# Serving robot for restaurants

## Who needs it and why
Restaurant groups that run their own fleet and repair it themselves. The robot carries dishes from kitchen to table, so that waiters stay with the guests. Volume: 1,500 a year.

## What it must do
- Carry 10 kg on each of four open trays, 40 kg in all.
- Give each tray a level area of at least 350 x 320 mm (corners may be round), with 170 mm clear above it.
- Keep all trays between 300 and 1,100 mm above the floor, within reach from either side.
- Show guests their tray, and notice when it is empty.
- Have a touchscreen, and an upright advertising picture at least 300 mm high, facing ahead.
- Find its own way among people and chairs, at up to 1.2 m/s.
- Run 10 hours on a charge and recharge within 5.

## Where it works
- Aisles 700 mm wide; it turns round within a 750 mm circle.
- Ramps of 10 degrees and door sills of 20 mm, fully laden.
- Tiled floors, often wet; spilt drinks; knocks from chairs.
- At most 1,400 mm tall and 75 kg empty.

## Safety
- Emergency stop to IEC 60947-5-5; from full speed it stops within 0.6 m on the level.
- Without power it stays put on a ramp, yet one person can free it and push it aside.

## What it must fit
- The operators' charging dock: two sprung contacts, 98 and 131 mm above the floor, 54.6 V, 4 A; infrared beacon at 118 mm.
- A hand-plugged charger, 5.5 x 2.1 mm plug, 2 A.

## Upkeep
- Trays come off by hand for washing.
- Battery and fuses are reached with hand tools while the trays stay on.

## The maker
An assembler of service machines, with the usual suppliers: machine shops, foundries, sheet-metal and welding shops, plastics and rubber moulders, extruders, printers, coaters, and electronics and harness makers.

The designer's answer:

## What ramps, sills and aisles ask

1. **Loads.** I allow 72 kg for the robot with its cables, so 112 kg laden. A 10 degree ramp pulls back with 112 x 9.81 x sin 10° = 191 N. Stopping at 1.5 m/s² takes 168 N. The ramp governs the drive; wet tiles govern the grip.

2. **The drive axle lies under the middle.** Two wheels with their own motors steer by speed difference. An axle moved back to the rear casters, 186 mm, would put the base's front 458 mm from the turning centre: a circle of at least 916 mm, where 750 is allowed. With the axle in the middle, the head's lower corners sweep about 650 mm.

3. **Rockers keep the tyres pressed down.** With a rigid frame on four casters, the tyres would hang about 16 mm clear at the foot of a ramp (186 x sin 10° / 2). Sprung wheels would follow the floor, but their load would not grow with the dishes. Set for 125 N a tyre, they would need a friction of 191/250 = 0.76 on the ramp.
   - So each side has a steel rocker with the wheel 112 mm ahead of its pivot and the rear caster behind it. Driving forward, the tyre takes 96/208 = 46 % of the pivot's load. I estimate 125 N a tyre empty and 185 N laden, so the ramp asks about 0.5 before weight shifts.
   - With the casters swung round for reversing, the worst case, a 20 mm sill under the tyre turns the rocker 7.0 degrees and pitches the chassis 1.1 the other way. The travel is -7 to +8.5 degrees, ended by a rubber buffer and the damper's bump rubber.
   - The pivot carries about 400 N on two bronze bushes, 12 x 12 mm each. The tyre stands 53 mm to one side, which adds 185 N x 53 / 22 = 446 N to the outer bush: about 650 N in all, or 4.5 MPa, where sintered bronze bears about 10 in slow swings.

4. **The front casters are fixed to the chassis.** Braking throws weight forward, and a rocker there would bring the support back from the caster to its pivot, 74 mm nearer the middle. The casters hang from a bent bridge of 8 mm S355. Half the laden weight on one caster, doubled for shock, is 1,099 N, at 122 mm from the bridge's screws when the wheel has swung outward. Beside the screw holes 64 mm of the width remains. A 6 mm bridge would bear 349 MPa there, against a yield of 355: too little to spare. At 8 mm it is 196 MPa, for half a kilogram more. The bends are 16 mm inside, twice the thickness, so that the steel does not crack.

5. **Hub motors, without gears.** Each wheel needs 191/2 x 0.0865 = 8.3 N m on the ramp. The motor gives 6 N m rated and 18 peak, so ramps must be short. At 1.2 m/s it turns at 132 rpm, of 160. Its spring brake holds 10 N m without power. A geared motor beside each wheel would fill the space between the rockers, where the contactor stands and the motors' cables run.

## Four trays that hands can reach

6. **Trays hang between a front tower and a rear column.** Corner posts would stand in the way of hands. A tower alone would carry each tray as a cantilever: 98 N x 205 mm = 20 N m a level, 80 N m in all, and glasses would shake. Held at both ends, each bracket takes 49 N of a centred load. Both sides stay open, and the middle is 215 mm from the edge.

7. **The pitch is 210 mm.** The mats lie at 335, 545, 755 and 965 mm. Each tray is a closed ABS dish with pegs in rubber grommets on an aluminium carrier, so it pulls off by hand. Opal bars along its sides light up for the right guest. A depth sensor above each mat compares it with the empty tray.

## Seeing all round, and keeping drinks out

8. **A slot at the waist for the lidar.** A lidar on top would look over chairs. Here it looks out about 250 mm above the floor, through a slot some 25 mm high, past the waist plug's collar and four 20 mm posts that carry the upper body. Depth cameras in the fascia and under the head cover what its plane misses ahead; sonars help with glass.

9. **Spills meet closed surfaces.** The liner under the trays has every hole plugged, and the deck cover has upstands round the lidar and the posts. The cover's four screw wells are still open in the model and must get plugs like the liner's, but for a 10.4 mm bore. The power board hangs face down under the sensor deck, out of the wheels' spray.

## Power, stopping and pushing

10. **Battery.** The dock's 54.6 V is the full charge of a 48 V lithium pack. At a mean 70 W, ten hours take 700 Wh. A 15 Ah pack holds 720 Wh; less the 3 % kept back for the brake release that is 698, with nothing for ageing. I choose 17.5 Ah, 840 Wh. Its 65 cells of 3.5 Ah, in two layers of up to five by seven, take about 93 x 130 x 131 mm of a case of 108 x 140 x 144. It stands low at the rear.

11. **Dock contacts.** Two brass strips, 64 x 9 mm, let the robot park some 30 mm to either side. Their studs pass through the shell on brass collars, so the nuts do not squeeze plastic.

12. **Two ways to stop.** One contact of the stop button makes the driver brake at 1.5 m/s², which takes 0.8 s and 0.48 m. The other opens the contactor after 1 to 1.8 s, without any computer. A button behind the head releases the brakes while it is held.

## Making it at 1,500 a year

- **Skins, trays, trims:** injection-moulded ABS, mostly 3 mm thick with 0.6° draft. Thermoformed skins would need their bosses and ledges glued on. Light bars are opal PC.
- **Plates and brackets:** laser-cut and bent steel, which needs no press tools; the carriers and upper deck are aluminium.
- **Rockers, clamps, risers:** sawn from bright flat bar, then milled or drilled.
- **Posts, pins, studs:** turned.
- **Uprights and clevises:** sawn from aluminium extrusions.
- **Mats, foam pad, screen mask:** die-cut.
- **Poster panel, charging strips:** laser-cut from acrylic and brass.
- **Circuit boards:** etched and reflowed.
- **Bought:** hub motors, casters, dampers, bushes, battery, driver, contactor, fuses, computer, sensors, displays, glass, switches, connectors and fasteners.

## Cables and assembly

Each motor's cable enters its hollow shaft from inboard, with a loop for the rocker's travel. The main harness parts at a keyed plug in the waist, then climbs between the tower's uprights.

1. Build both rockers with motors and rear casters; set them on dowels on the bottom plate. Add the bridge and front casters.
2. Fit driver, contactor, battery stop and posts; lower the sensor deck with its power board and fuses; fit computer, camera and lidar.
3. Close the front, slide in the battery, then close the rear shell and skirt.
4. Lower the upper deck over four studs, which line it up before the waist plug enters. Add uprights, liner, advertising display and covers.
5. Fit the white shells, hood and head, then brackets, carriers, trays and mats.

For service, two screws free the rear skirt; the rear shell then draws off and bares battery and fuses. Once the lowest tray and its carrier are off, four nuts under caps in the liner release the upper body.

## Check against the brief

- **Payload, 4 x 10 kg:** to be tested. The bridge and the bushes hold, as worked out above; rockers, caster arms, bottom plate and tray brackets have still to be calculated.
- **Tray area:** met, 393 x 363 mm. **Clear height:** met over the area asked for, 190 mm at the worst place, under the hood; at the top mat's front edge it falls to about 157 mm. **Tray heights:** met, 335 to 965 mm.
- **Reach from either side:** met, 215 mm from the open edge to the middle.
- **Tray lights and empty-tray sensing:** to be tested.
- **Touchscreen:** met, 10.1 inch. **Advertising picture:** met, 345 mm high.
- **Finding its way:** to be tested.
- **1.2 m/s:** met, at 132 of the motors' 160 rpm.
- **10 hours:** met by calculation as drawn, if the mean is 70 W; that is my estimate, to be measured over a working shift. Keeping back 3 % for the brake release leaves 815 Wh: 815/70 = 11.6 hours when new, and ten until the pack has lost 14 %. The locking dampers asked for below draw current while it drives: at 14 W, as the brakes take, 815/84 = 9.7 hours would remain, so their draw must still be checked.
- **Recharge in 5 hours:** to be tested at the dock; 17.5 Ah at 4 A is 4.4 hours plus the taper, with the computers shut down, since the same 4 A feeds them. Missed with the 2 A plug charger, which takes 8.75 hours or more. Does the buyer need 5 hours there too?
- **700 mm aisle:** met, 490 mm wide. **750 mm circle:** met, about 650 mm.
- **10 degree ramp:** to be tested. Peak torque suffices, 18 N m against 8.3, but 8.3 is above the rated 6, so the motor's maker must say how long a climb may last. Holding needs a friction of about 0.6, which wet tiles may not give. Ramps are taken at 0.3 m/s. Before release a softer tread must be shown to climb and to hold on a wet tiled ramp, laden, also with the casters swung round: the tyres then take only 52/164 = 32 % of the pivots' load, and 0.6 may not be enough.
- **20 mm sill laden:** missed. With 75 mm caster wheels I expect 10 mm laden, and 20 mm only empty with a run-up. Larger casters would raise the whole base. Would the buyer lay small ramps at higher sills? If not, the wheels must grow to 75 x 20/10 = 150 mm. With twice the trail, 44 mm, they sweep 2 x (75 + 44) = 238 mm, into tyres and battery, so the undercarriage must then be laid out anew.
- **Spills and knocks:** to be tested.
- **Height:** met, 1,273 mm. **Mass:** not shown yet. I allow about 72 kg with cables; 3 kg remain for the changes still open, whose masses must be added up before the first robot is weighed.
- **Emergency stop:** to be tested; the panel hole is the standard 22.3 mm, and the bought switch needs its maker's certificate to IEC 60947-5-5. **Stop in 0.6 m:** to be tested on wet tiles; 0.48 m by calculation, which leaves 0.1 s for switch and driver to respond. Their delay has still to be confirmed.
- **Holding without power:** to be tested for grip, as on the ramp; the brakes suffice, 10 against 8.3 N m. **Pushing aside:** missed with a fully flat pack, which needs the plug charger; otherwise to be tested. The button needs a small battery of its own, whose voltage, charging and place have still to be worked out.
- **Dock and plug charger:** met in position and voltage; docking to be tested.
- **Trays off by hand; battery and fuses by hand tools:** met.

Two weak spots remain. Empty and braked, I estimate that a push of about 72 N from the front at 1.1 m lifts a pair of casters, which is still to be tested. Dampers that lock whenever the brakes hold are needed: it then tips about the rear casters, at least 52 mm behind the pivots, for 706 x 52 / 1,100 = 33 N more. Their valve, leads and current have still to be worked out. And the hood's mould shuts along its pull for 29 mm on each side, where wear and flash must be watched.

The model that follows still lacks the deck cover's four plugs, the locking dampers, the release button's battery, the softer tread and larger casters. The first four must be in before any robot is sold, and the larger casters too, unless the buyer lays small ramps at higher sills. By then the buyer must have answered on that and on the plug charger.

design.py (build123d, millimetres) builds the pieces and their assembly, and ends with product, the parts list, where each made piece names the folder of its shop programs. Part 1 of 4:

FILE: design.py
import functools
import math

from build123d import *


# Mouldings
WALL, DRAFT, SEAM, SEAT_PLAY = 3, 0.6, 0.3, 0.3
TAPER = math.tan(math.radians(DRAFT))
SHUT_OFF = 3  # the lean of faces on which the halves of a mould shut
SHUT_TAPER = math.tan(math.radians(SHUT_OFF))
ROOT_R, SLOPE_R, LEDGE_R, SEAT_R = WALL / 2, 2, 1.2, 0.6  # inside corners: between square walls, at a sloping wall, under a ledge, and round the cover glass or a slim boss
BOSS_D, BOSS_PILOT, WELL_D, WELL_WALL, SPRUE_HOLE = 7.5, 2.7, 9, 2.2, 10
SLIM_BOSS_D, SLIM_PILOT, SLIM_DRAFT = 5.8, 2.5, 0.5  # for 2.9 mm tapping screws behind a glossy face: the wall at the root is 1.8, about half of the panel's
CLEAR = {2.9: 3.2, 3: 3.4, 3.5: 3.9, 4: 4.5, 5: 5.5, 6: 6.6, 8: 9}
WELL_CLEAR = {2.9: 3.6, 3.5: 4.2, 4: 5}  # wider in the screw wells of large mouldings, whose shrinkage scatters

# Plans: half width, bow radius of the sides, (reach, corner radius) at the front and at the rear, bow radius of the ends
BASE = (245, 2000, (272, 102), (272, 108), 1500)
WAIST = (236, 2000, (258, 95), (260, 104), 3000)
OPENING = (227, 2000, (212, 78), (234, 98), None)
TUB = (213, 2000, (186, 68), (218, 88), None)
TRAY = (215, 1500, (200, 95), (200, 95), None)
HEAD = (150, 900, (101, 46), (101, 46), 2500)

# Base skin: rows of (height, inset from the plan)
SKIRT_ROWS = ((25, 8), (30, 4), (72, 0), (80, 2))
SKIRT_ROOM = ((28, 9.4), (31.5, 6.9), (72, 3.3), (81, 3.1))
FLANK_ROWS = ((76, 3.6), (112, 4.3), (195, 10))
RIM_ROWS = ((195, 10), (222, 20))
COVER_ROWS = ((222, 22), (238, 22.5), (240, 24.5))
LEDGE_Z, RIM_Z, COVER_Z = FLANK_ROWS[-1][0], RIM_ROWS[-1][0], COVER_ROWS[-1][0]
LEDGE_IN, REAR_LEDGE_IN, SKIRT_IN = 46, 28, 30
FASCIA_Z, FASCIA_FOOT_Y, FASCIA_TIP_Y, SHELF_Y, SHELF_T = 130, -230, -185, -248, 2.5
FACET_W, FACET_DEEP, SCOOP_LIP = 10, 1, 1  # the white shell's bevel along the fascia, and the radius of the scoop's edge
SCOOP_Y, SCOOP_Z, SCOOP_TILT, SCOOP_FOOT, SCOOP_TOP, BROW_Y = -262.5, 163, 15, 58, 92, -242.5
DEPTH_UP, DEPTH_W, DEPTH_H = 30, 72, 22
SONAR_X, SONAR_Z, SONAR_Y, SONAR_WAIST_Y, SONAR_D = 133, 201, -258, -254.5, 20
LENS_Z, LENS_Y, LENS_D = 143, -267, 14
BAR_X, BAR_Z, BAR_L, BAR_H, BAR_BOARD_Y = 132, 152, 72, 11, -245
BAR_SCREW, BAR_SCREW_UP = 20, 15
CAP_Z, CAP_W, CAP_H = 98, 52, 22
BAND_TOP, BAND_SLIM, BAND_LOW, BAND_DEEP = 181, 161, 148, 1.2
BAND_TIP_Y, BAND_END_Y = -114, 238
SIDE_SONAR_Y, SIDE_SONAR_Z, SIDE_SONAR_D = -40, 170, 12
STRIP_ZS, STRIP_L, STRIP_H, STRIP_T, STRIP_Y = (98, 131), 64, 9, 3, 271.5
STRIP_BOSS_Y, STUD_X, STUD_PEG, STUD_COLLAR, STUD_D, STUD_THREAD, STUD_PLAY = 261.3, 20, 3, 6, 4, 7, 0.1
COLLAR_L, WASHER_T, TERMINAL_T, TERMINAL_L, TERMINAL_D, WAVE_T = STRIP_Y - STRIP_T - STRIP_BOSS_Y, 0.8, 0.8, 17, 4.5, 0.5
REAR_LIGHT_Z, WINDOWS, WINDOW_PITCH, WINDOW_SIZE = (BAND_TOP + BAND_SLIM) / 2, 6, 56, (53, 8)  # behind the light bar
TROUGH_L, TROUGH_H, TROUGH_DEEP, TROUGH_WALL, TROUGH_FLANGE, TROUGH_LEAD, TROUGH_R = 340, 13, 10, 2, 5, (-82, 4), 3
REAR_LED = (325, 10, 2)
DOCK_EYE_Y, DOCK_EYE_Z, DOCK_EYE_D = 267.3, 118, 10
BUMPER_HALF, BUMPER_ROWS = 125, ((31, 1.5), (33, 0), (43, -1.5), (45, 0))
BUMPER_LEAD = (-40, 39)
TAIL_SCREW_X, TAIL_SCREW_Z, TAIL_SEAT_Y = 82, 55, 265.5
TAIL_LUG_Y, TAIL_LUG_W, TAIL_LUG_H, TAIL_LUG_SCREW = 262, 24, 52, (6.5, 19)
TONGUE_X, TONGUE_L, TONGUE_T = (228.4, 235), 12, 2.5
POWER_BUTTON, BUTTON_HOLE, UPSTAND = (105, -212), 16.2, 3
SWITCH_Z, SWITCH_Y, SWITCH_PANEL, SWITCH_POCKET = 54, 267, 1.7, (34, 17)
PLUG_X, PLUG_Y, PLUG_Z, PLUG_D = 242.2, -30, 56, SPRUE_HOLE
RIM_SCREWS = [(206, 112), (182, 209)]  # each quarter
REAR_RIM_SCREW = (60, 236)
COVER_SCREWS = [(110, -170), (110, 190)]
SKIRT_SCREWS, SKIRT_HOLE = [(45, -250), (218, -135)], 4.8  # each side; ISO 273 coarse

# Upper skin: a saddle is (half width, flare radius, top, top corner radius)
WAIST_Z, SHOULDER_Z, HOOD_Z, EDGE_R, COVER_R = 267, 316, 1034, 8, 10
TOWER = (126.5, 80, 1400, 20)
COLUMN = (92.5, 106, 1114, 58)
TOWER_EDGE_Y, TOWER_BACK_Y = -OPENING[2][0], -TUB[2][0]
COLUMN_EDGE_Y, COLUMN_FACE_Y = OPENING[3][0], TUB[3][0]
PAST_SEAM = 20
LIP_HALF = 227.5  # the waist's upper lip runs straight into the seam
RELIEF_HALF, RELIEF_L, PANEL_R = 231.3, 100, 2
LAP, LAP_IN = 3, 5.9  # the black covers slip inside the white shells
LINER_Z, LINER_TOP = 293, 353
LINER_SCREWS = [(120, -110), (120, 100)]
PANEL_Y, PANEL_HALF, PANEL_Z, PANEL_RAMP = -251, 99, 388, 46
LOW_PANEL_Y, SILL_ZS = -253, (634, 657)  # the sill that slopes out under the window
FRONT_WALL = 3.5  # of the tower's front and waist, through which the melt runs from the window to the seam
AD_W, AD_H, AD_Z = 194, 345, 837
SPEAKER_Y, SPEAKER_Z, SPEAKER_PITCH, GRILLE_STEP, GRILLE_D = -241, 598, 58, 10, 2.5
POSTER_Y, POSTER_T, POSTER_HALF, POSTER_ZS, COLUMN_GATE_Z = 256.5, 2, 75, (345, 1098), 555
TOWER_BOSS_Y, TOWER_BOSSES = -240, [(93, 420), (93, 626), (93, 1026)]
COLUMN_BOSS_Y, COLUMN_BOSSES = COLUMN_EDGE_Y + LAP, [(60, 1086), (36, 505), (36, 925)]
COVER_SCREW_ZS, COVER_SLOT_L, COVER_TAB_Z = (515, 935), 7.5, 800
HOOD_TOP, HOOD_FRONT_Y = 1230, -256
HOOD_TIP = [(-88, HOOD_TOP, 10), (-62, 1200, 0)]
HOOD_EDGE = [(TOWER_EDGE_Y, 1082, 70), (-134, 1200, 35), (-52, 1210, 0)]
COVER_FACE = [(TOWER_BACK_Y, 1090, 60), (-120, 1192, 30), (-40, 1213, 0)]
STOP_Y, STOP_HOLE = -114, 22.3  # IEC 60947-5-1 panel hole
WAKE_X, RELEASE_X = 80, -80  # the brake release lies behind the head

# Head: its z is the way the screen looks
HEAD_Y, HEAD_Z, HEAD_TILT = -249, 1192, 55
HEAD_AT = Location((0, HEAD_Y, HEAD_Z), (HEAD_TILT, 0, 0))
BEZEL_DEEP, HEAD_DEEP, GLASS_T, GLASS_IN, GLASS_PLAY, MASK_T = 24, 52, 2, 4.8, 0.6, 1
PANE_SEAT, PANE_BACK = GLASS_T + MASK_T, GLASS_T + MASK_T + 2.5  # both faces of the ledge under the glass
BACK_ROWS = ((-39, 22), (-31, 5), (-BEZEL_DEEP, 1))
SCREEN_W, SCREEN_H = 219, 138
SCREEN_EAR, SCREEN_EAR_DEEP = (122, 60), 14
MIC_PITCH, MIC_UP, MIC_D, MIC_T = 35, 84, 2, 3
NECK_UP, NECK_W, NECK_H = 16, 170, 80
NECK_SCREWS, NECK_WAY = [(60, 0), (60, 34)], 26
FLOOR_CAMERA, FLOOR_CAMERA_Y, FLOOR_CAMERA_Z = (66, 20, 11), -96, -35.5  # behind the chin; it sees the floor from 0.1 m ahead of the skirt
BEZEL_SCREWS, BEZEL_BOSS_DEEP = [(135, -42), (135, 42)], 19

# Trays: z = 0 is the lower edge
TRAY_Y, TRAY_PITCH = 16, 210
TRAY_ZS = [325 + TRAY_PITCH * k for k in range(4)]
TRAY_WALL, TRAY_R, TRAY_FLOOR, TRAY_RIM, MAT_T, CARRIER_T = 2.5, 1.2, 8.5, 12, 1.5, 3
SIDE_RISE, END_RISE = (21, 78, 116), (31, 84, 134)  # height, half length at the top and at the foot
RISE_ROWS = ((0, 22), (22, 11), (40, 10))
LIGHT_HALF, LIGHT_H, LIGHT_PEG = 104, 14, (205, 60)
LIGHT_ROOTS = (1, 0.4)  # the radii over its flange, and under it beside the carrier's edge
TRAY_SCREW, TRAY_PEG, TRAY_PEG_D, GROMMET_D, GROMMET_UP, TRAY_SOCKET_D = (50, 172), (178, 70), 4, 7, 1.5, 5.5  # under the dish
TRAY_PEG_DOWN, TRAY_STUB_D = 1.5, 4.3
RIB_L, RIB_T, RIBS = 130, 1.8, [(85, 45), (85, 130)]
UPRIGHT_X, BRACKET_W, BRACKET_H, BRACKET_T = 62, 144, 28, 4
MAT = (196.5, 1500, (181.5, 76), (181.5, 76), None)
GLOW_X, GLOW_L = 196, 170
EYE_ZS, EYE_SIZE, EYE_FACE, EYE_TILT = [*(z + 175 for z in TRAY_ZS[:-1]), 1058], (26, 20), 16, 50  # a depth sensor looks down on each tray

# Chassis
PLATE_Z, PLATE_T, DECK_T, UPPER_Z, UPPER_T = 28, 6, 4, 267, 8
PLATE_TOP, DECK_TOP, UPPER_TOP = PLATE_Z + PLATE_T, LEDGE_Z - WALL, UPPER_Z + UPPER_T
DECK_Z = DECK_TOP - DECK_T
EDGE_BREAK, HAND_WAY, FINGER_WAY = 0.4, 100, 11.5  # the chamfer on a plate's outline, and on openings that a hand or a finger meets
POST_D, POST_CHAMFER, POST_THREAD, BASE_POST, SLOT_POSTS = 20, 0.8, 18, (186, 110), [(160, -85), (130, 140)]
BASE_POST_L, SLOT_POST_L = DECK_Z - PLATE_TOP, UPPER_Z - DECK_TOP
SPIGOT_D, SPIGOT_L, SPIGOT_LEAD, SPIGOT_HOLE = 11, 3, 0.5, 11.2
GUIDE_D, GUIDE_L, GUIDE_SPIGOT, GUIDE_NOSE, GUIDE_WAY = 10, 27, 6, (6, 3.5), 26  # M10 studs that hold the upper deck in line 13 mm before the waist plug enters
HARNESS_Y, HARNESS_D, DRIVER_HOLE = -70, 50, 12
DECK_WAYS = [(0, HARNESS_Y), (85, -60), (-85, -60)]
LINK, LINK_Z, COLLAR_D = (-72, -4), 250, 46  # the waist connector stands in line with a rear post, so that the lidar sees 14 degrees to each side of astern
LINK_WEB, LINK_W, LINK_SCREW, LINK_FLAT, LINK_KEY = 16, 26, (7, 32), 7, (2, 6.4)

# Running gear: the front casters stand under the chassis, so that braking has them to lean on. On each side a rocker carries the hub motor and the rear caster,
# so that the tyres take a good third of the weight, empty or laden
TRACK, TYRE_D, TYRE_W, HUB_D, SHAFT_D, SHAFT_FLATS, SHAFT_OUT = 390, 173, 50, 140, 17, 14, 72
AXLE_Z, BRAKE_LEAD = TYRE_D / 2, (29, -31, 31)  # where the brake's lead leaves it: inboard of the tyre's middle, and from the axle in y and z
ARM_X, ARM_W, ARM_H, ARM_NOSE, ARM_AXLE, ARM_DAMPER, ARM_TAIL, AXLE_UP = 142, 30, 25, 24, 112, 67, 137, 9
PIVOT_Y, PIVOT_Z, DROOP, RISE = ARM_AXLE, AXLE_Z - AXLE_UP, -7, 8.5  # the foot of a 10 degree ramp takes -6.5, a 20 mm sill under the tyres 8.1
SEAT_W, SEAT_LEAD, FORK_W, FORK_L, FORK_R = 17.2, 0.5, 13, 28, 5.5
CLAMP_L, CLAMP_H, CLAMP_GAP, CLAMP_SCREW = 46, 15, 1, (8, 16)
PIN_D, PIN_PLAY, PIN_HEAD, PIN_GROOVE, PIN_END = 12, 0.04, (16, 3), (9, 1.15), 3
BUSH_D, BUSH_L, BUSH_LEAD, ARM_THREAD = 16, 12, 0.4, 14
CLEVIS_W, CLEVIS_GAP, CLEVIS_L, CLEVIS_FLOOR, CLEVIS_OVER, CLEVIS_SCREW, CLEVIS_LEAD = 50, 34.4, 32, 12, 14, (8, 7.5), 0.5
CLEVIS_UP, CLEVIS_LEAN = PIVOT_Z - PLATE_TOP, 15  # it leans back, so that its foot clears the caster
CLEVIS_Y = PIVOT_Y - CLEVIS_UP * math.tan(math.radians(CLEVIS_LEAN))
DOWEL_D, DOWEL_L, DOWEL_X, DOWEL_HOLE, DOWEL_DEEP, DOWEL_POSITION = 5, 12, 19.5, 5.05, 8, 0.05
DAMPER_Y, DAMPER_L, DAMPER_TUBE, EYE_BORE = PIVOT_Y - ARM_DAMPER, 93, 62, 8.2
DAMPER_Z, DAMPER_SHUT = PIVOT_Z + DAMPER_L, ARM_DAMPER * math.sin(math.radians(RISE))
HANGER_L, HANGER_FLOOR, HANGER_OVER, HANGER_SCREW = 36, 9, 10, 11
BUFFER_D, BUFFER_H = 20, 15
BUFFER_Y = PIVOT_Y + (PIVOT_Z - ARM_H / 2 / math.cos(math.radians(DROOP)) - PLATE_TOP - BUFFER_H) / math.tan(math.radians(DROOP)) + BUFFER_D / 2
CASTER, CASTER_HOLE, CASTER_SWING, CASTER_H, CASTER_D, CASTER_TRAIL, CASTER_PITCH = (ARM_X, 186), 124, 6, 100, 75, 22, 46
CASTER_ARM_T, CASTER_SEAT, CASTER_OUT = 8, 62, CASTER[1] - PIVOT_Y
RISER_H, RISER_END, RISER_SCREWS = CASTER_H - PIVOT_Z - ARM_H / 2, 50, [(0, -16), (0, 40)]
BRIDGE_T, BRIDGE_R, BRIDGE_W, BRIDGE_HALF, BRIDGE_REACH, BRIDGE_SCREW = 8, 16, 76, 74, 176, (42, 26)

# Electrics
BATTERY, BATTERY_Y, BATTERY_PLUG, GAUGE_PLUG = (108, 140, 144), 162, (45, 134), (12, 126)
BATTERY_FRONT = BATTERY_Y - BATTERY[1] / 2
BOX_T, BOX_SCREW, BOX_HALF, BOX_FOOT, STRAP_W, STRAP_Z, ANGLE_T = 1.5, 67, 76, 22, 36, 126, 3
PAD_T, PAD_SQUEEZED = 4, 2.8
DRIVER, DRIVER_Y, DRIVER_SCREW = (150, 97, 31), -86, (70, 28)
COMPUTER, COMPUTER_Y, COMPUTER_SCREW = (170, 100, 36), 110, (80, 35)
IMU, IMU_Y, IMU_SCREW = (56, 30, 12), 0, (23, 0)
CONTACTOR, RELAY_SCREW, EAR_T = (20, 10), 29, 4.5
FUSES, FUSE_BOX, FUSE_SCREW = (142, 192), (76, 40, 26), 33  # it hangs under the sensor deck with its cover down; its terminals face the battery
FUSE_PORTS = {name: (y, down) for down, row in ((8, ("tap", "precharge", "reserve")), (20, ("drive", "board", "pack"))) for name, y in zip(row, (-15, 0, 15))}
BOARD_T, BOARD_R, BOARD_HOLE, SPACER_L = 1.6, 2, 3.2, 6
POWER_BOARD, POWER_Y, POWER_SCREW = (200, 110), 25, (94, 49)  # it hangs face down under the sensor deck, out of the wheels' spray
TRAY_BOARD, TRAY_BOARD_Z, TRAY_BOARD_SCREW = (136, 70), 470, (UPRIGHT_X, 29)
LIGHT_BOARD, LIGHT_BOARD_UP, LIGHT_BOARD_HOLE = (68, 28), 7, 3.7
POWER_PLUGS = {name: (x, y) for y, row in (
    (46, {"battery": -62, "strips": -42, "socket": -22, "switch": -2, "coil": 18, "rear light": 32, "dock eye": 46, "pack": 62}),
    (-46, {"left light": -80, "button": -68, "lidar": -56, "brake": -43, "driver": -31, "computer": -16, "link": 16, "stop": 34, "tower": 54, "bumper": 68, "right light": 80})) for name, x in row.items()}
POWER_PLUGS |= {name: (-92, y) for name, y in {"reserve": 38, "release": 28, "right brake": -6, "left brake": -16, "precharge": -26}.items()}
TRAY_PLUGS = {"supply": (0, -28), "light 1": (-24, -28), "sensor 1": (24, -28), "light 2": (-52, 27), "light 3": (-43, 27), "light 4": (-34, 27),
              "serial": (-23, 27), "head": (-11, 27), "display": (0, 27), "sensor 2": (12, 27), "sensor 3": (28, 27), "sensor 4": (44, 27)}
LIDAR_Y, LIDAR_Z, LIDAR_D, LIDAR_SCREW, LIDAR_FOOT = -182, 225, 70, (20, 20), (51, 22)
CAMERA_DEEP, CAMERA_SCREW, CAMERA_FOOT = 20, (22, -6), (22, -211)
SOCKET_Y, SOCKET_FOOT = -250, (10, -235)

# Upper frame
UPRIGHT_W, UPRIGHT_D, UPRIGHT_WEB, UPRIGHT_WALL, UPRIGHT_THREAD = 40, 20, 9, 4, 12
TOWER_IN, COLUMN_IN = TOWER_BACK_Y - WALL, COLUMN_FACE_Y + WALL
TOWER_OUT, COLUMN_OUT = TOWER_IN - UPRIGHT_D, COLUMN_IN + UPRIGHT_D
UPRIGHT_Z, UPRIGHT_TOP, CHANNEL_TOP = UPPER_TOP + 13, 1077, 1040
FOOT_T, FOOT_W, FOOT_H, FOOT_L, FOOT_UPS, FOOT_BOLTS = 6, 164, 64, 64, (28, 52), [(62, 30), (62, 53)]
BRACKET_L, BRACKET_UP = 43, 15
AD_PLATE_T, AD_PLATE_ZS, VESA = 2, (646, 1026), 75
NECK_T, NECK_ZS = 4, (1047, 1067)
LUG_Y, LUG_W, LUG_H, LUG_SCREW, LUG_BOND, LUG_NOSE = 20, 36, 24, 32.5, 0.1, (12, 4)
CLIP_ZS, CLIP_SIZE = (370, 670, 1005), (16.5, 18, 10)
ANTENNA_X, SHEET_T, HEAD_BOX, HEAD_BOX_Y, SOCKET_OUT = 108, 2, (150, 40, 29), -52, 6


def both(points):
    """Each point and its mirror image across the middle plane."""
    return [(side * p[0], *p[1:]) for p in points for side in (1, -1)]


def quarters(points):
    return [(x, end * y) for end in (-1, 1) for x, y in both(points)]


def block(x0, x1, y0, y1, z0, z1):
    return Solid.make_box(abs(x1 - x0), abs(y1 - y0), abs(z1 - z0), Plane((min(x0, x1), min(y0, y1), min(z0, z1))))


def rod(at, way, d, length):
    return Solid.make_cylinder(d / 2, length, Plane(at, z_dir=way))


def peg(at, way, d, length):
    """A drafted boss or core pin, d across at its tip and growing along way."""
    return Solid.make_cone(d / 2, d / 2 + length * TAPER * 1.5, length, Plane(at, z_dir=way))


def outline(plan, inset=0, z=0):
    """A plan of bowed sides and round corners, moved in by inset."""
    half, side_r, front, rear, end_r = plan
    ends = []
    for way, (reach, r) in ((-1, front), (1, rear)):
        cy = reach - r
        for _ in range(12):
            cx = half - side_r + math.sqrt((side_r - r) ** 2 - cy**2)
            cy = reach - end_r + math.sqrt((end_r - r) ** 2 - cx**2) if end_r else cy
        first, last = math.asin(cy / (side_r - r)), math.acos(cx / (end_r - r) if end_r else 0)
        ends.append([(cx + (r - inset) * math.cos(a), way * (cy + (r - inset) * math.sin(a)), z) for a in (first, (first + last) / 2, last)])
    right = [*ends[0][::-1], (half - inset, 0, z), *ends[1]]
    ring = [*right, (0, rear[0] - inset, z), *((-x, y, z) for x, y, _ in right[::-1]), (0, inset - front[0], z), right[0]]
    spans = [ring[k:k + 3] for k in range(0, 16, 2)]
    return Wire([Edge.make_line(a, c) if b[0] == 0 and not end_r else Edge.make_three_point_arc(a, b, c) for a, b, c in spans])


def stack(plan, rows, more=0):
    """The body through a plan at rows of (height, inset)."""
    return Solid.make_loft([outline(plan, inset + more, z) for z, inset in rows], ruled=True)


def contour(corners, inset=0):
    """A closed wire through anticlockwise corners (u, v) or (u, v, radius), moved in by inset."""
    points, edges, arcs = [Vector(c[0], c[1]) for c in corners], [], []
    for k, p in enumerate(points):
        a, b = (p - points[k - 1]).normalized(), (points[(k + 1) % len(points)] - p).normalized()
        turn = math.atan2(a.cross(b).Z, a.dot(b))
        inward = Vector(-a.Y - b.Y, a.X + b.X).normalized()
        p += inward * (inset / math.cos(turn / 2))
        r = corners[k][2] - inset * math.copysign(1, turn) if corners[k][2:] and corners[k][2] else 0
        back = r * abs(math.tan(turn / 2))
        arcs.append((p - a * back, p + inward * math.copysign(r / math.cos(turn / 2) - r, turn), p + b * back, r))
    for k, (start, middle, end, r) in enumerate(arcs):
        edges.append(Edge.make_line(arcs[k - 1][2], start))
        if r:
            edges.append(Edge.make_three_point_arc(start, middle, end))
    return Wire(edges)


def symmetric(right):
    """The corners of the right half, from below, and their mirror images."""
    return [*right, *((-c[0], *c[1:]) for c in right[::-1])]


def along_x(corners, x0, x1, in0=0, in1=None):
    """A (y, z) contour drawn from x0 to x1, moved in by in0 and in1 there."""
    return Solid.make_loft([Plane.YZ.offset(x) * contour(corners, i) for x, i in ((x0, in0), (x1, in0 if in1 is None else in1))], ruled=True)


def along_y(corners, y0, y1, in0=0, in1=None):
    """The same for an (x, z) contour."""
    return Solid.make_loft([Plane.XZ.offset(-y) * contour(corners, i) for y, i in ((y0, in0), (y1, in0 if in1 is None else in1))], ruled=True)


def along_z(corners, z0, z1, in0=0, in1=None):
    """The same for an (x, y) contour."""
    return Solid.make_loft([Plane.XY.offset(z) * contour(corners, i) for z, i in ((z0, in0), (z1, in0 if in1 is None else in1))], ruled=True)


def oblong(u, v, w, h, r=0):
    return [(u + a * w / 2, v + b * h / 2, r) for a, b in ((1, -1), (1, 1), (-1, 1), (-1, -1))]


def blended(shape, radius, where, least=37):
    """Rounds the creases of so many degrees or more whose middles pass the test."""
    solid, normals = shape.solid(), {}
    for face in solid.faces():
        for edge in face.edges():
            if where(edge @ 0.5):
                normals.setdefault(edge, []).append(face.normal_at(edge @ 0.5))
    return solid.fillet(radius, [e for e, n in normals.items() if len(n) == 2 and n[0].get_angle(n[1]) > least])


def inside_corners(shape):
    """The edges at which two faces meet in a hollow."""
    sides = {}
    for face in shape.faces():
        for edge in face.edges():
            sides.setdefault(edge, []).append(face.normal_at(edge @ 0.5))
    return ShapeList(edge for edge, n in sides.items() if len(n) == 2 and n[0].cross(n[1]).dot(edge % 0.5) < -0.5)


def at_height(*heights):
    return lambda p: any(abs(p.Z - z) < 0.01 for z in heights)


def pilot(at, way, depth):
    """The cored hole for a 3.5 mm tapping screw."""
    return Solid.make_cone(BOSS_PILOT / 2 + 0.05, BOSS_PILOT / 2 + 0.05 - depth * TAPER, depth, Plane(at, z_dir=way))


def slim_boss(at, way, length):
    """A boss that stands length high on a wall, and its cored hole, which leaves a floor of 0.7 of that wall."""
    slope, place, deep = math.tan(math.radians(SLIM_DRAFT)), Plane(at, z_dir=way), length + 0.3 * WALL
    return (Solid.make_cone(SLIM_BOSS_D / 2, SLIM_BOSS_D / 2 + (length + 1) * slope, length + 1, place),
            Solid.make_cone(SLIM_PILOT / 2, SLIM_PILOT / 2 - deep * slope, deep, place))


def drill_point(at, way, d):
    return Solid.make_cone(d / 2, 0, 0.3 * d, Plane(at, z_dir=way))


def tapped(at, way, d, depth):
    """A blind thread, with the tap drill's hole and point beyond it."""
    deep = depth + TAP_ROOM
    return rod(at, way, d, depth) + rod(at, way, TAP_DRILL[d], deep) + drill_point(Vector(at) + Vector(way) * deep, way, TAP_DRILL[d])


def led_in(at, way, d, depth, lead):
    """A reamed hole with a chamfer at its mouth."""
    return rod(at, way, d, depth) + Solid.make_cone(d / 2 + lead, d / 2, lead, Plane(at, z_dir=way))


def folded(path, t, width, radius=None):
    """Sheet of thickness t, bent along the (y, z) corners of its middle plane; the inside radius is t unless given."""
    radius = radius or t
    points, sides = [Vector(*p) for p in path], {1: [], -1: []}
    ways = [(b - a).normalized() for a, b in zip(points, points[1:])]
    for p, a, b in zip(points, [ways[0], *ways], [*ways, ways[-1]]):
        left, turn = Vector(-a.Y - b.Y, a.X + b.X) / (1 + a.dot(b)), a.cross(b).Z
        for side, corners in sides.items():
            q = p + left * (side * t / 2)
            corners.append((q.X, q.Y, 0 if abs(turn) < 1e-6 else radius if turn * side > 0 else radius + t))
    return Solid.extrude(Face(Plane.YZ.offset(-width / 2) * contour(sides[-1] + sides[1][::-1])), (width, 0, 0))


def hat(half, reach, foot, top):
    """The corners of a top-hat section."""
    return [(-reach, foot), (-half, foot), (-half, top), (half, top), (half, foot), (reach, foot)]


def well(at, way, depth, screw):
    """A sunk screw seat whose floor starts at "at": its wall."""
    floor = Vector(at) + Vector(way) * WALL
    return peg(at, way, WELL_D + 2 * WELL_WALL, depth - 1), [peg(floor, way, WELL_D, depth), rod(at, way, WELL_CLEAR[screw], WALL + 1)]


TAP_DRILL, TAP_ROOM = {3: 2.5, 4: 3.3, 5: 4.2, 6: 5, 8: 6.8}, 3.5
X, Y, Z = Vector(1, 0, 0), Vector(0, 1, 0), Vector(0, 0, 1)
CUT, KEEP = Mode.SUBTRACT, Mode.INTERSECT
FOOT = (Align.CENTER, Align.CENTER, Align.MIN)


# ---------------------------------------------------------------- Base skin
def half_space(end, gap=SEAM):
    return block(-400, 400, end * gap, end * 400, 0, 1400)


def flank(inset=0):
    """The body of the base, run on past both ends of its shells."""
    (z0, d0), (z1, d1), (z2, d2) = FLANK_ROWS
    return stack(BASE, ((2 * z0 - z1, 2 * d0 - d1), (z1, d1), (2 * z2 - z1, 2 * d2 - d1)), inset)


def base_room(inset=WALL):
    return blended(flank(inset) & block(-400, 400, -400, 400, 0, LEDGE_Z - inset), LEDGE_R, at_height(LEDGE_Z - inset))


def fascia_zone(inset=0):
    lean = (FASCIA_TIP_Y - FASCIA_FOOT_Y) / (LEDGE_Z - FASCIA_Z)
    return along_x([(-320, FASCIA_Z), (FASCIA_FOOT_Y, FASCIA_Z, 34), (FASCIA_TIP_Y + 40 * lean, LEDGE_Z + 40), (-320, LEDGE_Z + 40)], -300, 300, inset)


def band(end_y):
    """Side view of the dark band that runs round the rear of the base."""
    return [(BAND_TIP_Y, BAND_SLIM, 2), (-44, BAND_SLIM, 12), (-22, BAND_LOW, 12), (192, BAND_LOW, 12), (222, BAND_SLIM, 12), (end_y, BAND_SLIM), (end_y, BAND_TOP), (BAND_TIP_Y + 9, BAND_TOP, 5)]


def skirt_room():
    """The wall steps in behind the switch, which so lies too deep to be knocked, and behind the two rear screws."""
    pads = [along_z(oblong(x, TAIL_LUG_Y + 10, 16, 20), 29, TAIL_SCREW_Z + 8, -0.1, 0.25) for x in (TAIL_SCREW_X, -TAIL_SCREW_X)]
    room = blended(stack(BASE, SKIRT_ROOM), LEDGE_R, at_height(PLATE_Z))
    return room - [along_z(oblong(0, SWITCH_Y - SWITCH_PANEL + 10, SWITCH_POCKET[0] + 4, 20), 29, SWITCH_Z + SWITCH_POCKET[1] / 2 + 2, -0.3, 0.1), *pads]


def skirt_half(end):
    """Half of the black wall, with the flange that lies under the bottom plate."""
    with BuildPart() as skirt:
        add(stack(BASE, SKIRT_ROWS))
        add(skirt_room(), mode=CUT)
        add(stack(BASE, ((20, SKIRT_IN + 0.2), (30, SKIRT_IN))), mode=CUT)
        with BuildSketch(Plane.XY.offset(20)):
            with Locations(*both([(TRACK / 2, 0)])):
                RectangleRounded(TYRE_W + 16, 160, 8)
            with Locations(*quarters([CASTER])):
                Circle(CASTER_HOLE / 2)
        extrude(amount=10, mode=CUT)
        add(half_space(end), mode=KEEP)
    return skirt.part


def make_skirt():
    with BuildPart() as skirt:
        add(skirt_half(-1))
        for side in (1, -1):
            add(rod((side * 235, PLUG_Y, PLUG_Z), X * side, PLUG_D, 15), mode=CUT)
            add(rod((side * PLUG_X, PLUG_Y, PLUG_Z), X * side, PLUG_D + 5, 5), mode=CUT)
        add(rod((BUMPER_LEAD[0], -260, BUMPER_LEAD[1]), -Y, 4, 15), mode=CUT)
        add([rod((x, y, 20), Z, SKIRT_HOLE, 10) for x, y in both(SKIRT_SCREWS)], mode=CUT)
    return skirt.part


def make_rear_skirt():
    """Two screws free it; it and the rear shell then draw off backward, and bare the battery and the fuses."""
    low, top = PLATE_Z + 0.2, PLATE_Z + TONGUE_T
    tongue = [(-TONGUE_L, low + 1), (4 - TONGUE_L, low), (SEAM, low), (SEAM, PLATE_Z - 0.5), (TONGUE_L, PLATE_Z - 0.5), (TONGUE_L, top), (-TONGUE_L, top)]
    with BuildPart() as skirt:
        add(skirt_half(1))
        add([along_x(tongue, side * TONGUE_X[0], side * TONGUE_X[1]) for side in (1, -1)])  # they lie on the front half's flange
        add(along_y(oblong(0, SWITCH_Z, *SWITCH_POCKET, 2), SWITCH_Y, 280, 0, -0.3), mode=CUT)
        add(block(-9.6, 9.6, 260, 280, SWITCH_Z - 6.45, SWITCH_Z + 6.45), mode=CUT)  # 19.2 x 12.9 rocker cut-out
        for x in (TAIL_SCREW_X, -TAIL_SCREW_X):
            add([peg((x, TAIL_SEAT_Y, TAIL_SCREW_Z), Y, WELL_D, 10), rod((x, TAIL_LUG_Y - 1, TAIL_SCREW_Z), Y, CLEAR[4], 10)], mode=CUT)
    return skirt.part


def base_shell(end, ledge, body):
    """Half of the white wall, with the ledge that lies on the sensor deck and the recess for the band."""
    with BuildPart() as shell:
        add(body)
        add(base_room(), mode=CUT)
        add(stack(BASE, ((LEDGE_Z - 5, ledge), (LEDGE_Z + 5, ledge + 0.2))), mode=CUT)
        add(along_x(band(300), -300, 300) - flank(BAND_DEEP), mode=CUT)
        add(half_space(end), mode=KEEP)
    return shell.part


def rim_screws(end):
    return [(x, end * y) for x, y in both(RIM_SCREWS + [REAR_RIM_SCREW] * (end > 0))]


def faceted():
    """The base's body less the fascia; the bevel starts at the middle of the front and runs on round both corners."""
    body = (stack(BASE, FLANK_ROWS) - fascia_zone()).solid()
    sill = body.faces().filter_by(Axis.Z).filter_by_position(Axis.Z, FASCIA_Z - 1, FASCIA_Z + 1)[0]
    return body.chamfer(FACET_DEEP, FACET_W, [sill.edges().sort_by(Axis.Y)[0]], sill)


def make_front_shell():
    with BuildPart() as shell:
        add(base_shell(-1, LEDGE_IN, faceted()))
        add([rod((x, y, LEDGE_Z - 5), Z, CLEAR[4], 10) for x, y in rim_screws(-1)], mode=CUT)
        under = base_room() & block(-400, 400, -400, 400, 0, FASCIA_Z - SHELF_T)
        add((block(-200, 200, -280, SHELF_Y, FASCIA_Z - 2 * SHELF_T, FASCIA_Z) & flank(2)) - blended(under, SHELF_T / 2, at_height(FASCIA_Z - SHELF_T)))  # a shelf stiffens the front against a kick
        with BuildSketch(Plane.XZ.offset(255)):
            with Locations((0, CAP_Z)):
                SlotOverall(CAP_W - 6, CAP_H - 6)
        extrude(amount=20, mode=CUT)
        add(rod((-300, SIDE_SONAR_Y, SIDE_SONAR_Z), X, SIDE_SONAR_D + SEAT_PLAY, 600), mode=CUT)
    return shell.part


STRIP_STUDS = both([(STUD_X, z) for z in STRIP_ZS])


def make_rear_shell():
    """Its ledge slides between the deck and the rim, and its lower edge is caught between the skirt and two lugs."""
    with BuildPart() as shell:
        add(base_shell(1, REAR_LEDGE_IN, stack(BASE, FLANK_ROWS)))
        for z in STRIP_ZS:  # lands that back the charging strips
            add(along_y(oblong(0, z, STRIP_L, STRIP_H, STRIP_H / 2 - 0.2), STRIP_BOSS_Y, STRIP_Y - STRIP_T, -0.15, 0) - flank(1))
        for x, z, boss, bore in [(0, DOCK_EYE_Z, DOCK_EYE_D + 5, DOCK_EYE_D + SEAT_PLAY), *((x, z, STUD_COLLAR + 4, STUD_COLLAR + SEAT_PLAY) for x, z in STRIP_STUDS)]:
            add(peg((x, STRIP_BOSS_Y, z), Y, boss, 8) & flank(1))
            add(rod((x, STRIP_BOSS_Y, z), Y, bore, 12), mode=CUT)
        for k in range(WINDOWS):
            add(along_y(oblong((k - (WINDOWS - 1) / 2) * WINDOW_PITCH, REAR_LIGHT_Z, *WINDOW_SIZE, 2), 240, 280), mode=CUT)
    return shell.part


def trough(more, deep):
    """The room behind the rear windows, wider by more and deeper by deep; it opens toward the shell."""
    return along_y(oblong(0, REAR_LIGHT_Z, TROUGH_L, TROUGH_H, TROUGH_R), 220, 270, 50 * TAPER - more, -more) - flank(WALL + deep)


def make_light_trough():
    """A white reflector that holds the LED strip off the windows, facing them."""
    with BuildPart() as channel:
        add(trough(TROUGH_WALL, TROUGH_DEEP + TROUGH_WALL))
        add(trough(TROUGH_WALL + TROUGH_FLANGE, TROUGH_WALL))
        add(flank(WALL), mode=KEEP)
        add(trough(0, TROUGH_DEEP), mode=CUT)
        fillet(inside_corners(channel.part), TROUGH_WALL / 2)
        add(rod((TROUGH_LEAD[0], 220, REAR_LIGHT_Z), Y, TROUGH_LEAD[1], 40), mode=CUT)
    return channel.part


SCOOP_AT = Location((0, SCOOP_Y, SCOOP_Z), (90 - SCOOP_TILT, 0, 0))


def scoop(more=0):
    """The recess that lets the depth camera look upward."""
    shape = symmetric([(SCOOP_FOOT, SCOOP_Z, 26), (2 * SCOOP_TOP - SCOOP_FOOT, 2 * RIM_Z - SCOOP_Z)])
    return along_y(shape, -280, -230, -more - 6, -more + 9) & SCOOP_AT * block(-200, 200, -50, 150, -more, 60)


def brow(inset=0):
    """Where the fascia rises through the grey rim."""
    return along_y(symmetric([(SCOOP_TOP - 13, LEDGE_Z - 8), (SCOOP_TOP + 10, RIM_Z + 5)]), -290, BROW_Y, inset)


def nose(inset=0):
    """Flank and rim as one body."""
    (z0, d0), (z1, d1) = RIM_ROWS
    return stack(BASE, (*FLANK_ROWS, (2 * z1 - z0, 2 * d1 - d0)), inset)


def bar_window(x, y0, y1, *insets):
    return along_y(oblong(x, BAR_Z, BAR_L, BAR_H, BAR_H / 2 - 0.3), y0, y1, *insets)


def make_fascia():
    with BuildPart() as fascia:
        add(nose())
        add(scoop(), mode=CUT)
        fillet(fascia.edges(Select.NEW).filter_by_position(Axis.Z, FASCIA_Z, RIM_Z), SCOOP_LIP)
        add(nose(WALL) - scoop(WALL), mode=CUT)
        add(fascia_zone(SEAM), mode=KEEP)
        add(block(-300, 300, -300, 0, LEDGE_Z, 300) - brow(SEAM), mode=CUT)
        add(block(-300, 300, -300, 0, RIM_Z - SEAM, 300), mode=CUT)
        eye = (SCOOP_AT * Pos(0, DEPTH_UP)).position
        add(along_y(oblong(0, eye.Z, DEPTH_W + 8, DEPTH_H + 8, 6), eye.Y - 10, eye.Y + 10, 0.4, 0) & SCOOP_AT * block(-60, 60, 0, 60, -1, 1.4))
        add(along_y(oblong(0, eye.Z, DEPTH_W + 1, DEPTH_H + 1, 3), eye.Y - 12, eye.Y + 12, -0.3, 0.1), mode=CUT)
        add(peg((0, LENS_Y, LENS_Z), Y, LENS_D + 7, 3))
        add(rod((0, LENS_Y, LENS_Z), Y, LENS_D + SEAT_PLAY, 10), mode=CUT)
        for side in (1, -1):
            waist, r = (side * SONAR_X, SONAR_WAIST_Y, SONAR_Z), SONAR_D / 2 + 3.6
            add([Solid.make_cone(r, r - 1, SONAR_WAIST_Y - SONAR_Y, Plane(waist, z_dir=-Y)), Solid.make_cone(r, r - 0.3, 11, Plane(waist, z_dir=Y))])
            add(peg((side * SONAR_X, SONAR_Y, SONAR_Z), Y, SONAR_D + SEAT_PLAY, 20), mode=CUT)
            add(bar_window(side * BAR_X, -280, -230), mode=CUT)
            for x in (side * (BAR_X - BAR_SCREW), side * (BAR_X + BAR_SCREW)):  # bosses for the light board
                add(peg((x, BAR_BOARD_Y, BAR_Z + BAR_SCREW_UP), -Y, BOSS_D, 30) & nose(1))
                add(pilot((x, BAR_BOARD_Y, BAR_Z + BAR_SCREW_UP), -Y, 30) & nose(2.2), mode=CUT)
            x, y = RIM_SCREWS[1]  # a forked tab under the rim's screw
            tab = along_y(oblong(side * x, LEDGE_Z - WALL / 2, 20, WALL), -38 - y, 7 - y, -29 * TAPER, 16 * TAPER)
            add((tab & nose(1)) - (stack(BASE, RIM_ROWS) - rim_room(WALL + 1)))
            add(Pos(side * x, -y) * along_z(symmetric([(CLEAR[4] / 2, -2.5, 2), (CLEAR[4] / 2 + 0.3, 10)]), LEDGE_Z - 5, LEDGE_Z + 1), mode=CUT)
    return fascia.part


def rim_room(inset=WALL):
    (z0, d0), (z1, d1) = RIM_ROWS
    room = stack(BASE, ((2 * z0 - z1, 2 * d0 - d1), (z1, d1)), inset) & block(-400, 400, -400, 400, 0, RIM_Z - inset)
    return blended(room, SLOPE_R, at_height(RIM_Z - inset))


def rim(end, edge, foot):
    """Half of the grey rim, with its lower edge and the feet of its bosses at these heights."""
    with BuildPart() as ring:
        add(stack(BASE, RIM_ROWS))
        add(rim_room(), mode=CUT)
        add(stack(BASE, ((RIM_Z - 5, LEDGE_IN), (RIM_Z + 5, LEDGE_IN + 0.2))), mode=CUT)
        add(half_space(end) & block(-400, 400, -400, 400, edge, 400), mode=KEEP)
        for x, y in rim_screws(end):
            add(peg((x, y, foot), Z, BOSS_D, RIM_Z - foot - 2))
            add(pilot((x, y, foot), Z, RIM_Z - foot - WALL), mode=CUT)
    return ring.part


def sonar_arch(x, y0=-290):
    r = SONAR_D / 2 + 4.2
    return along_y([(x + r + 0.6, LEDGE_Z - 9), (x + r, SONAR_Z + r, r - 0.5), (x - r, SONAR_Z + r, r - 0.5), (x - r - 0.6, LEDGE_Z - 9)], y0, -235)


def make_front_rim():
    with BuildPart() as front:
        add(rim(-1, LEDGE_Z, LEDGE_Z))
        add(brow(), mode=CUT)
        add([sonar_arch(x) for x in (SONAR_X, -SONAR_X)], mode=CUT)
    return front.part


def make_rear_rim():
    with BuildPart() as rear:
        add(rim(1, LEDGE_Z + SEAM, DECK_TOP))
    return rear.part


def make_deck_cover():
    (z0, d0), (z1, d1), _ = COVER_ROWS
    with BuildPart() as cover:
        add(stack(BASE, COVER_ROWS))
        add(stack(BASE, ((z0 - 1, d0), (COVER_Z - WALL, d1)), WALL), mode=CUT)
        fillet(inside_corners(cover.part), ROOT_R)
        add(peg((*LINK, UPPER_Z - 1), -Z, COLLAR_D + 5, UPPER_Z - COVER_Z))  # collar that hides the waist connector
        add(peg((*LINK, UPPER_Z), -Z, COLLAR_D, 40), mode=CUT)
        for x, y, d in [(0, LIDAR_Y, LIDAR_D + 3), *((x, y, POST_D + 1) for x, y in both(SLOT_POSTS))]:  # upstands keep spills out
            add(peg((x, y, COVER_Z + UPSTAND), -Z, d + 4, UPSTAND + 1))
            add(rod((x, y, z0), Z, d, 30), mode=CUT)
        add([rod((*POWER_BUTTON, z0), Z, BUTTON_HOLE, 30), rod((0, 0, z0), Z, SPRUE_HOLE, 30)], mode=CUT)
        for x, y in both(COVER_SCREWS):
            wall, bore = well((x, y, DECK_TOP), Z, COVER_Z - DECK_TOP, 4)
            add(wall)
            add(bore, mode=CUT)
        fillet(inside_corners(cover.part).filter_by_position(Axis.Z, z0, UPPER_Z), WELL_WALL / 2)
    return cover.part


def band_trim(end):
    """The dark band is parted at the shells' seam, so that the rear shell draws off past the sonars."""
    with BuildPart() as trim:
        add(along_x(band(BAND_END_Y), 100, 300, SEAM) & half_space(end))
        add(flank(BAND_DEEP - 2), mode=KEEP)
        add(flank(BAND_DEEP), mode=CUT)
    return trim.part


def make_left_insert():
    return band_trim(1)


def make_right_insert():
    with BuildPart() as insert:
        add(make_left_insert())
        mirror(about=Plane.YZ, mode=Mode.REPLACE)
    return insert.part


def make_left_tip():
    with BuildPart() as tip:
        add(band_trim(-1))
        add(rod((200, SIDE_SONAR_Y, SIDE_SONAR_Z), X, SIDE_SONAR_D + 2 * SEAT_PLAY, 60), mode=CUT)
    return tip.part


def make_right_tip():
    with BuildPart() as tip:
        add(make_left_tip())
        mirror(about=Plane.YZ, mode=Mode.REPLACE)
    return tip.part


def make_rear_light():
    with BuildPart() as light:
        add(block(-300, 300, BAND_END_Y, 300, BAND_SLIM + SEAM, BAND_TOP - SEAM))
        add(flank(BAND_DEEP - 2.5), mode=KEEP)
        add(flank(BAND_DEEP), mode=CUT)
    return light.part


def make_left_light():
    """An opal bar that fills its window, on a flange that is bonded behind the fascia."""
    with BuildPart() as light:
        add(bar_window(BAR_X, -280, -230, -3) - flank(WALL + 1.2) & flank(WALL))
        add(bar_window(BAR_X, -266, -246, 0.4, 0.1) - flank(WALL + 0.6) & flank())
        add(bar_window(BAR_X, -266, -246, 2, 1.6) & flank(1.5), mode=CUT)
    return light.part


def make_right_light():
    with BuildPart() as light:
        add(make_left_light())
        mirror(about=Plane.YZ, mode=Mode.REPLACE)
    return light.part

def make_port_cap():
    with BuildPart() as cap:
        with BuildSketch(Plane.XZ.offset(262)):
            with Locations((0, CAP_Z)):
                SlotOverall(CAP_W, CAP_H)
        extrude(amount=12)
        add(flank(), mode=CUT)
        with BuildSketch(Plane.XZ.offset(263)):  # the lip, whose bead catches behind the shell
            with Locations((0, CAP_Z)):
                SlotOverall(CAP_W - 6, CAP_H - 6)
                SlotOverall(CAP_W - 9, CAP_H - 9, mode=CUT)
        extrude(amount=10)
        bead = oblong(0, CAP_Z, CAP_W - 5, CAP_H - 5, CAP_H / 2 - 2.7)
        add(along_y(bead, -264.6, -263, 0, 0.4) - along_y(bead, -266, -262, 1.2))
        add(flank(-1.5), mode=KEEP)
    return cap.part


# ---------------------------------------------------------------- Tower, column and waist
def saddle(form):
    """Front view of an upright and of the shoulders that it flares into."""
    half, flare, top, corner = form
    return symmetric([(300, 200), (300, SHOULDER_Z), (half, SHOULDER_Z, flare), (half, top, corner)])


def half_stack(plan, end, rows, inset=0, past=PAST_SEAM):
    """A body whose widest line lies past the side seam, so that one half of it has draft right up to the seam."""
    half, side_r, front, rear, end_r = plan
    return Pos(0, -end * past) * stack((half, side_r, (front[0] + past, front[1]), (rear[0] + past, rear[1]), end_r), rows, inset)


def waist_side(end, top):
    """One shell's side of the seam, above its drafted lower edge."""
    corners = [(end * 0.1, WAIST_Z - 2), (end * 300, WAIST_Z - 2 + 300 * TAPER), (end * 300, top), (end * 0.1, top)]
    return along_x(corners[::end], -300, 300)


def drum(end, inset=0):
    return half_stack(WAIST, end, ((WAIST_Z - 30, 10), (WAIST_Z - 6, 10), (WAIST_Z + 7, 0), (1300, 0)), inset)


@functools.cache
def upper_body(end, inset=0, drum_inset=None):
    """The white body of the tower (end -1) or of the column (end 1), with its half of the waist."""
    body = drum(end, drum_inset or inset) & along_y(saddle(COLUMN if end > 0 else TOWER), -end * 30, end * 270, inset - 30 * TAPER, inset + 270 * TAPER)
    return blended(body, EDGE_R - inset, lambda p: 300 < p.Z < 1290 and end * p.Y > -29)


def front_panel(more=0):
    """The sunk panel of the tower's front, which ramps out at its foot."""
    floor = symmetric([(PANEL_HALF + more / 2, PANEL_Z, 20), (PANEL_HALF + more / 2, 1320)])
    mouth = symmetric([(PANEL_HALF + 8 + more * 1.5, PANEL_Z - PANEL_RAMP * (1 + more / 8), 34), (PANEL_HALF + 8 + more * 1.5, 1320)])
    sill = along_x([(LOW_PANEL_Y + more, 300), (-230, 300), (-230, SILL_ZS[1]), (PANEL_Y + more, SILL_ZS[1]), (LOW_PANEL_Y + more, SILL_ZS[0])], -150, 150)
    return Solid.make_loft([Plane.XZ.offset(-PANEL_Y - more) * contour(floor), Plane.XZ.offset(8 - PANEL_Y) * contour(mouth)], ruled=True) - sill


POSTER = symmetric([(POSTER_HALF, POSTER_ZS[0], 20), (POSTER_HALF, POSTER_ZS[1], 42)])


def poster_recess(more=0):
    return along_y(POSTER, POSTER_Y - more, POSTER_Y + 6, -more - 0.4, -more - 1)


def wedge(end, half, reach, z0, z1, r=0):
    """A block that is half wide at the side seam, and narrows toward one end at the shut-off angle."""
    corners = [(half + PAST_SEAM * SHUT_TAPER, -end * PAST_SEAM), (half - reach * SHUT_TAPER, end * reach, r)]
    return along_z(symmetric(corners[::end]), z0, z1)


def opening(end):
    reach, r = OPENING[3 if end > 0 else 2]
    return wedge(end, LIP_HALF, reach, SHOULDER_Z - 16, 1350, r)


def lip_relief(end, wall):
    """Leans the inner edge of the waist's lower lip beside the seam."""
    return wedge(end, RELIEF_HALF - wall, RELIEF_L, 200, UPPER_TOP)


def make_tower_shell():
    with BuildPart() as shell:
        add(upper_body(-1) - blended(front_panel(), PANEL_R, lambda p: abs(abs(p.X) - PANEL_HALF) < 3 and PANEL_Z < p.Z < HOOD_Z))
        add(blended(upper_body(-1, WALL, FRONT_WALL) - front_panel(FRONT_WALL), PANEL_R, lambda p: p.Y < PANEL_Y and PANEL_Z < p.Z < HOOD_Z or at_height(WAIST_Z + 7)(p)), mode=CUT)
        add([opening(-1), lip_relief(-1, FRONT_WALL)], mode=CUT)
        add(waist_side(-1, HOOD_Z), mode=KEEP)  # the waist is parted over the base's seam
        with BuildSketch(Plane.XZ.offset(1 - LOW_PANEL_Y)):
            with Locations((0, AD_Z)):
                RectangleRounded(AD_W, AD_H, 2)
            with Locations((0, SPEAKER_Z)):
                Circle(GRILLE_D / 2)
                for ring in range(1, 4):
                    with PolarLocations(ring * GRILLE_STEP, 6 * ring, 90):
                        Circle(GRILLE_D / 2)
        extrude(amount=-3 * WALL, mode=CUT)
        speaker = [(x, SPEAKER_Y, SPEAKER_Z + z) for x, z in quarters([(SPEAKER_PITCH / 2,) * 2])]
        for x, y, z in [(x, TOWER_BOSS_Y, z) for x, z in both(TOWER_BOSSES)] + speaker:
            boss, hole = slim_boss((x, y, z), -Y, y - FRONT_WALL - (PANEL_Y if z > AD_Z else LOW_PANEL_Y))
            add(boss)
            add(hole, mode=CUT)
        fillet(inside_corners(shell.part).filter_by(lambda e: e.length > math.pi * SLIM_BOSS_D and e.is_closed), SEAT_R)
    return shell.part


def make_column_shell():
    with BuildPart() as shell:
        add(upper_body(1) - poster_recess())
        add(upper_body(1, WALL) - poster_recess(WALL), mode=CUT)
        add([opening(1), lip_relief(1, WALL)], mode=CUT)
        add(waist_side(1, 1200), mode=KEEP)
        add(rod((0, POSTER_Y + 1, COLUMN_GATE_Z), -Y, SPRUE_HOLE, 6), mode=CUT)  # the sprue is drilled out behind the poster panel
        for x, z in both(COLUMN_BOSSES):
            add(peg((x, COLUMN_BOSS_Y, z), Y, BOSS_D, POSTER_Y - COLUMN_BOSS_Y - 2))
            add(pilot((x, COLUMN_BOSS_Y, z), Y, POSTER_Y - COLUMN_BOSS_Y - 2.2), mode=CUT)
    return shell.part


def make_poster_panel():
    with BuildPart() as panel:
        extrude(Face(contour(POSTER)), POSTER_T, dir=Z)
    return panel.part


def liner_body(inset=0):
    """What lies under the liner's face: both saddles, less the tub."""
    body = along_y(saddle(TOWER), -260, 0, LAP_IN + inset) + along_y(saddle(COLUMN), 0, 270, LAP_IN + inset)
    body = (body & block(-280, 280, -300, 300, 250, 380)) - stack(TUB, ((LINER_Z - inset, 1.2), (2 * LINER_TOP - LINER_Z + inset, -1.2)), -inset)
    body = blended(body, COVER_R - inset, lambda p: 300 < p.Z < 379 and abs(p.X) < 220 and -200 < p.Y < 230 and not (abs(p.X) > 150 and p.Y > 225))
    return blended(body, 4 + inset, lambda p: abs(p.Z - LINER_Z + inset) < 0.1)


def bracket_window(z, y0, y1):
    """The way for a tray bracket to its upright; the tray's raised end hides it."""
    return along_y(oblong(0, z + BRACKET_H / 2 - BRACKET_T, BRACKET_W + 2, BRACKET_H + 2, 1), y0, y1)


def liner_notch():
    return along_y(symmetric([(BRACKET_W / 2 + 1, TRAY_ZS[0] - BRACKET_T - 1), (BRACKET_W / 2 + 5, LINER_TOP + 40)]), -300, 300)


def lug_place(side, end):
    """On the bowed inside of the waist, beside its seam; y points inward."""
    reach = WAIST[1] - (WALL if end > 0 else FRONT_WALL) - LUG_BOND
    turn = math.degrees(math.asin((LUG_Y + PAST_SEAM) / reach))
    return Pos(side * (WAIST[0] - WAIST[1]), -end * PAST_SEAM, UPPER_TOP) * Rot(0, 0, side * (90 + end * turn)) * Pos(0, -reach)


LUGS_AT = [lug_place(side, end) for side, end in quarters([(1, 1)])]
LUG_SCREWS = [tuple((at * Pos(0, LUG_SCREW)).position)[:2] for at in LUGS_AT]
LINER_PLUGS = [(0, TRAY_Y), *LUG_SCREWS]
LINER_SEATS = [(x, y, UPPER_TOP) for x, y in both(LINER_SCREWS)]


def make_liner():
    """It catches what is spilt: every hole and well is plugged. The holes reach the lugs, and the four nuts by which the upper body lifts off whole."""
    with BuildPart() as liner:
        add(liner_body() & stack(OPENING, ((270, -2), (LINER_TOP, -2))))
        add(liner_body(WALL), mode=CUT)
        add(liner_notch(), mode=CUT)
        add([rod((x, y, LINER_Z - 5), Z, d, 6) for d, places in ((SPRUE_HOLE, LINER_PLUGS), (GUIDE_WAY, both(SLOT_POSTS))) for x, y in places], mode=CUT)
        for seat in LINER_SEATS:
            wall, bore = well(seat, Z, LINER_Z - seat[2], 4)
            add(wall)
            add(bore, mode=CUT)
    return liner.part


def ahead_of(line, inset=0):
    """All that lies ahead of and above a line that runs up the tower's back and out under the hood."""
    return along_x([(-300, 330), (line[0][0], 330), *line, (line[-1][0], 1300), (-300, 1300)], -250, 250, inset)


def tower_cover_body(inset=0):
    lap_y = TOWER_EDGE_Y - LAP
    body = ahead_of(COVER_FACE, inset) & along_y(saddle(TOWER), lap_y - 30, lap_y + 160, LAP_IN + inset - 30 * TAPER, LAP_IN + inset + 160 * TAPER)
    return blended(body & block(-200, 200, -300, 0, 345, 1260), COVER_R - inset, lambda p: 346 < p.Z < 1220 and TOWER_BACK_Y - 5 < p.Y < lap_y + 155 and abs(p.X) > 100)


def under_lip():
    return along_x([(-300, 300), (HOOD_TIP[1][0], 300), *HOOD_TIP[::-1], (-300, HOOD_TOP)], -200, 200, WALL + 1)


def eye_shape(z):
    """Wider at the top, so that a tray sensor fits one way only."""
    w, h = EYE_SIZE
    return symmetric([(w / 2 - 2, z - h / 2, 2), (w / 2, z + h / 2, 2)])


def cover_tabs():
    """They steady the white shell's flanks."""
    return along_y(oblong(0, COVER_TAB_Z, 400, 20), TOWER_BOSS_Y, TOWER_EDGE_Y, 2, 0)


def cover_holes():
    """For the screws into the uprights. Slots under the upper heads take up the scatter of the shrinkage."""
    with BuildSketch() as holes:
        with Locations(*both([(UPRIGHT_X, COVER_SCREW_ZS[0])])):
            Circle(CLEAR[5] / 2)
        with Locations(*both([(UPRIGHT_X, COVER_SCREW_ZS[1])])):
            SlotOverall(COVER_SLOT_L, CLEAR[5], rotation=90)
    return holes.sketch


def make_tower_cover():
    holes = cover_holes()
    with BuildPart() as cover:
        add(tower_cover_body() & block(-200, 200, TOWER_BOSS_Y - 3, -70, LINER_TOP + SEAM, 1250))
        add(under_lip(), mode=KEEP)
        add(tower_cover_body(WALL), mode=CUT)
        add(ahead_of(HOOD_EDGE, LAP) - cover_tabs(), mode=CUT)
        for x, z in both(TOWER_BOSSES):
            wall, bore = well((x, TOWER_BOSS_Y, z), Y, TOWER_BACK_Y - TOWER_BOSS_Y, 2.9)
            add(wall)
            add(bore, mode=CUT)
        fillet(inside_corners(cover.part).group_by(Axis.Y)[-1], WELL_WALL / 2)
        add([bracket_window(z, TOWER_BACK_Y - 5, TOWER_BACK_Y + 1) for z in TRAY_ZS[1:]], mode=CUT)
        with BuildSketch(Plane.XZ.offset(-TOWER_BACK_Y - 1)):
            add(holes)
        extrude(amount=WALL + 2, mode=CUT)
        add([along_y(eye_shape(z), TOWER_BACK_Y - WALL - 1, TOWER_BACK_Y + 1, -SEAT_PLAY / 2) for z in EYE_ZS], mode=CUT)
    return cover.part


def column_cover_body(inset=0):
    lap_y, face_y = COLUMN_EDGE_Y + LAP, COLUMN_FACE_Y + inset
    body = along_y(saddle(COLUMN), face_y, lap_y + 10, LAP_IN + inset + (lap_y - face_y) * TAPER, LAP_IN + inset - 10 * TAPER)
    return blended(body & block(-200, 200, 0, 300, 335, 1200), COVER_R - inset, lambda p: p.Z > 336 and p.Y < face_y + 0.1)
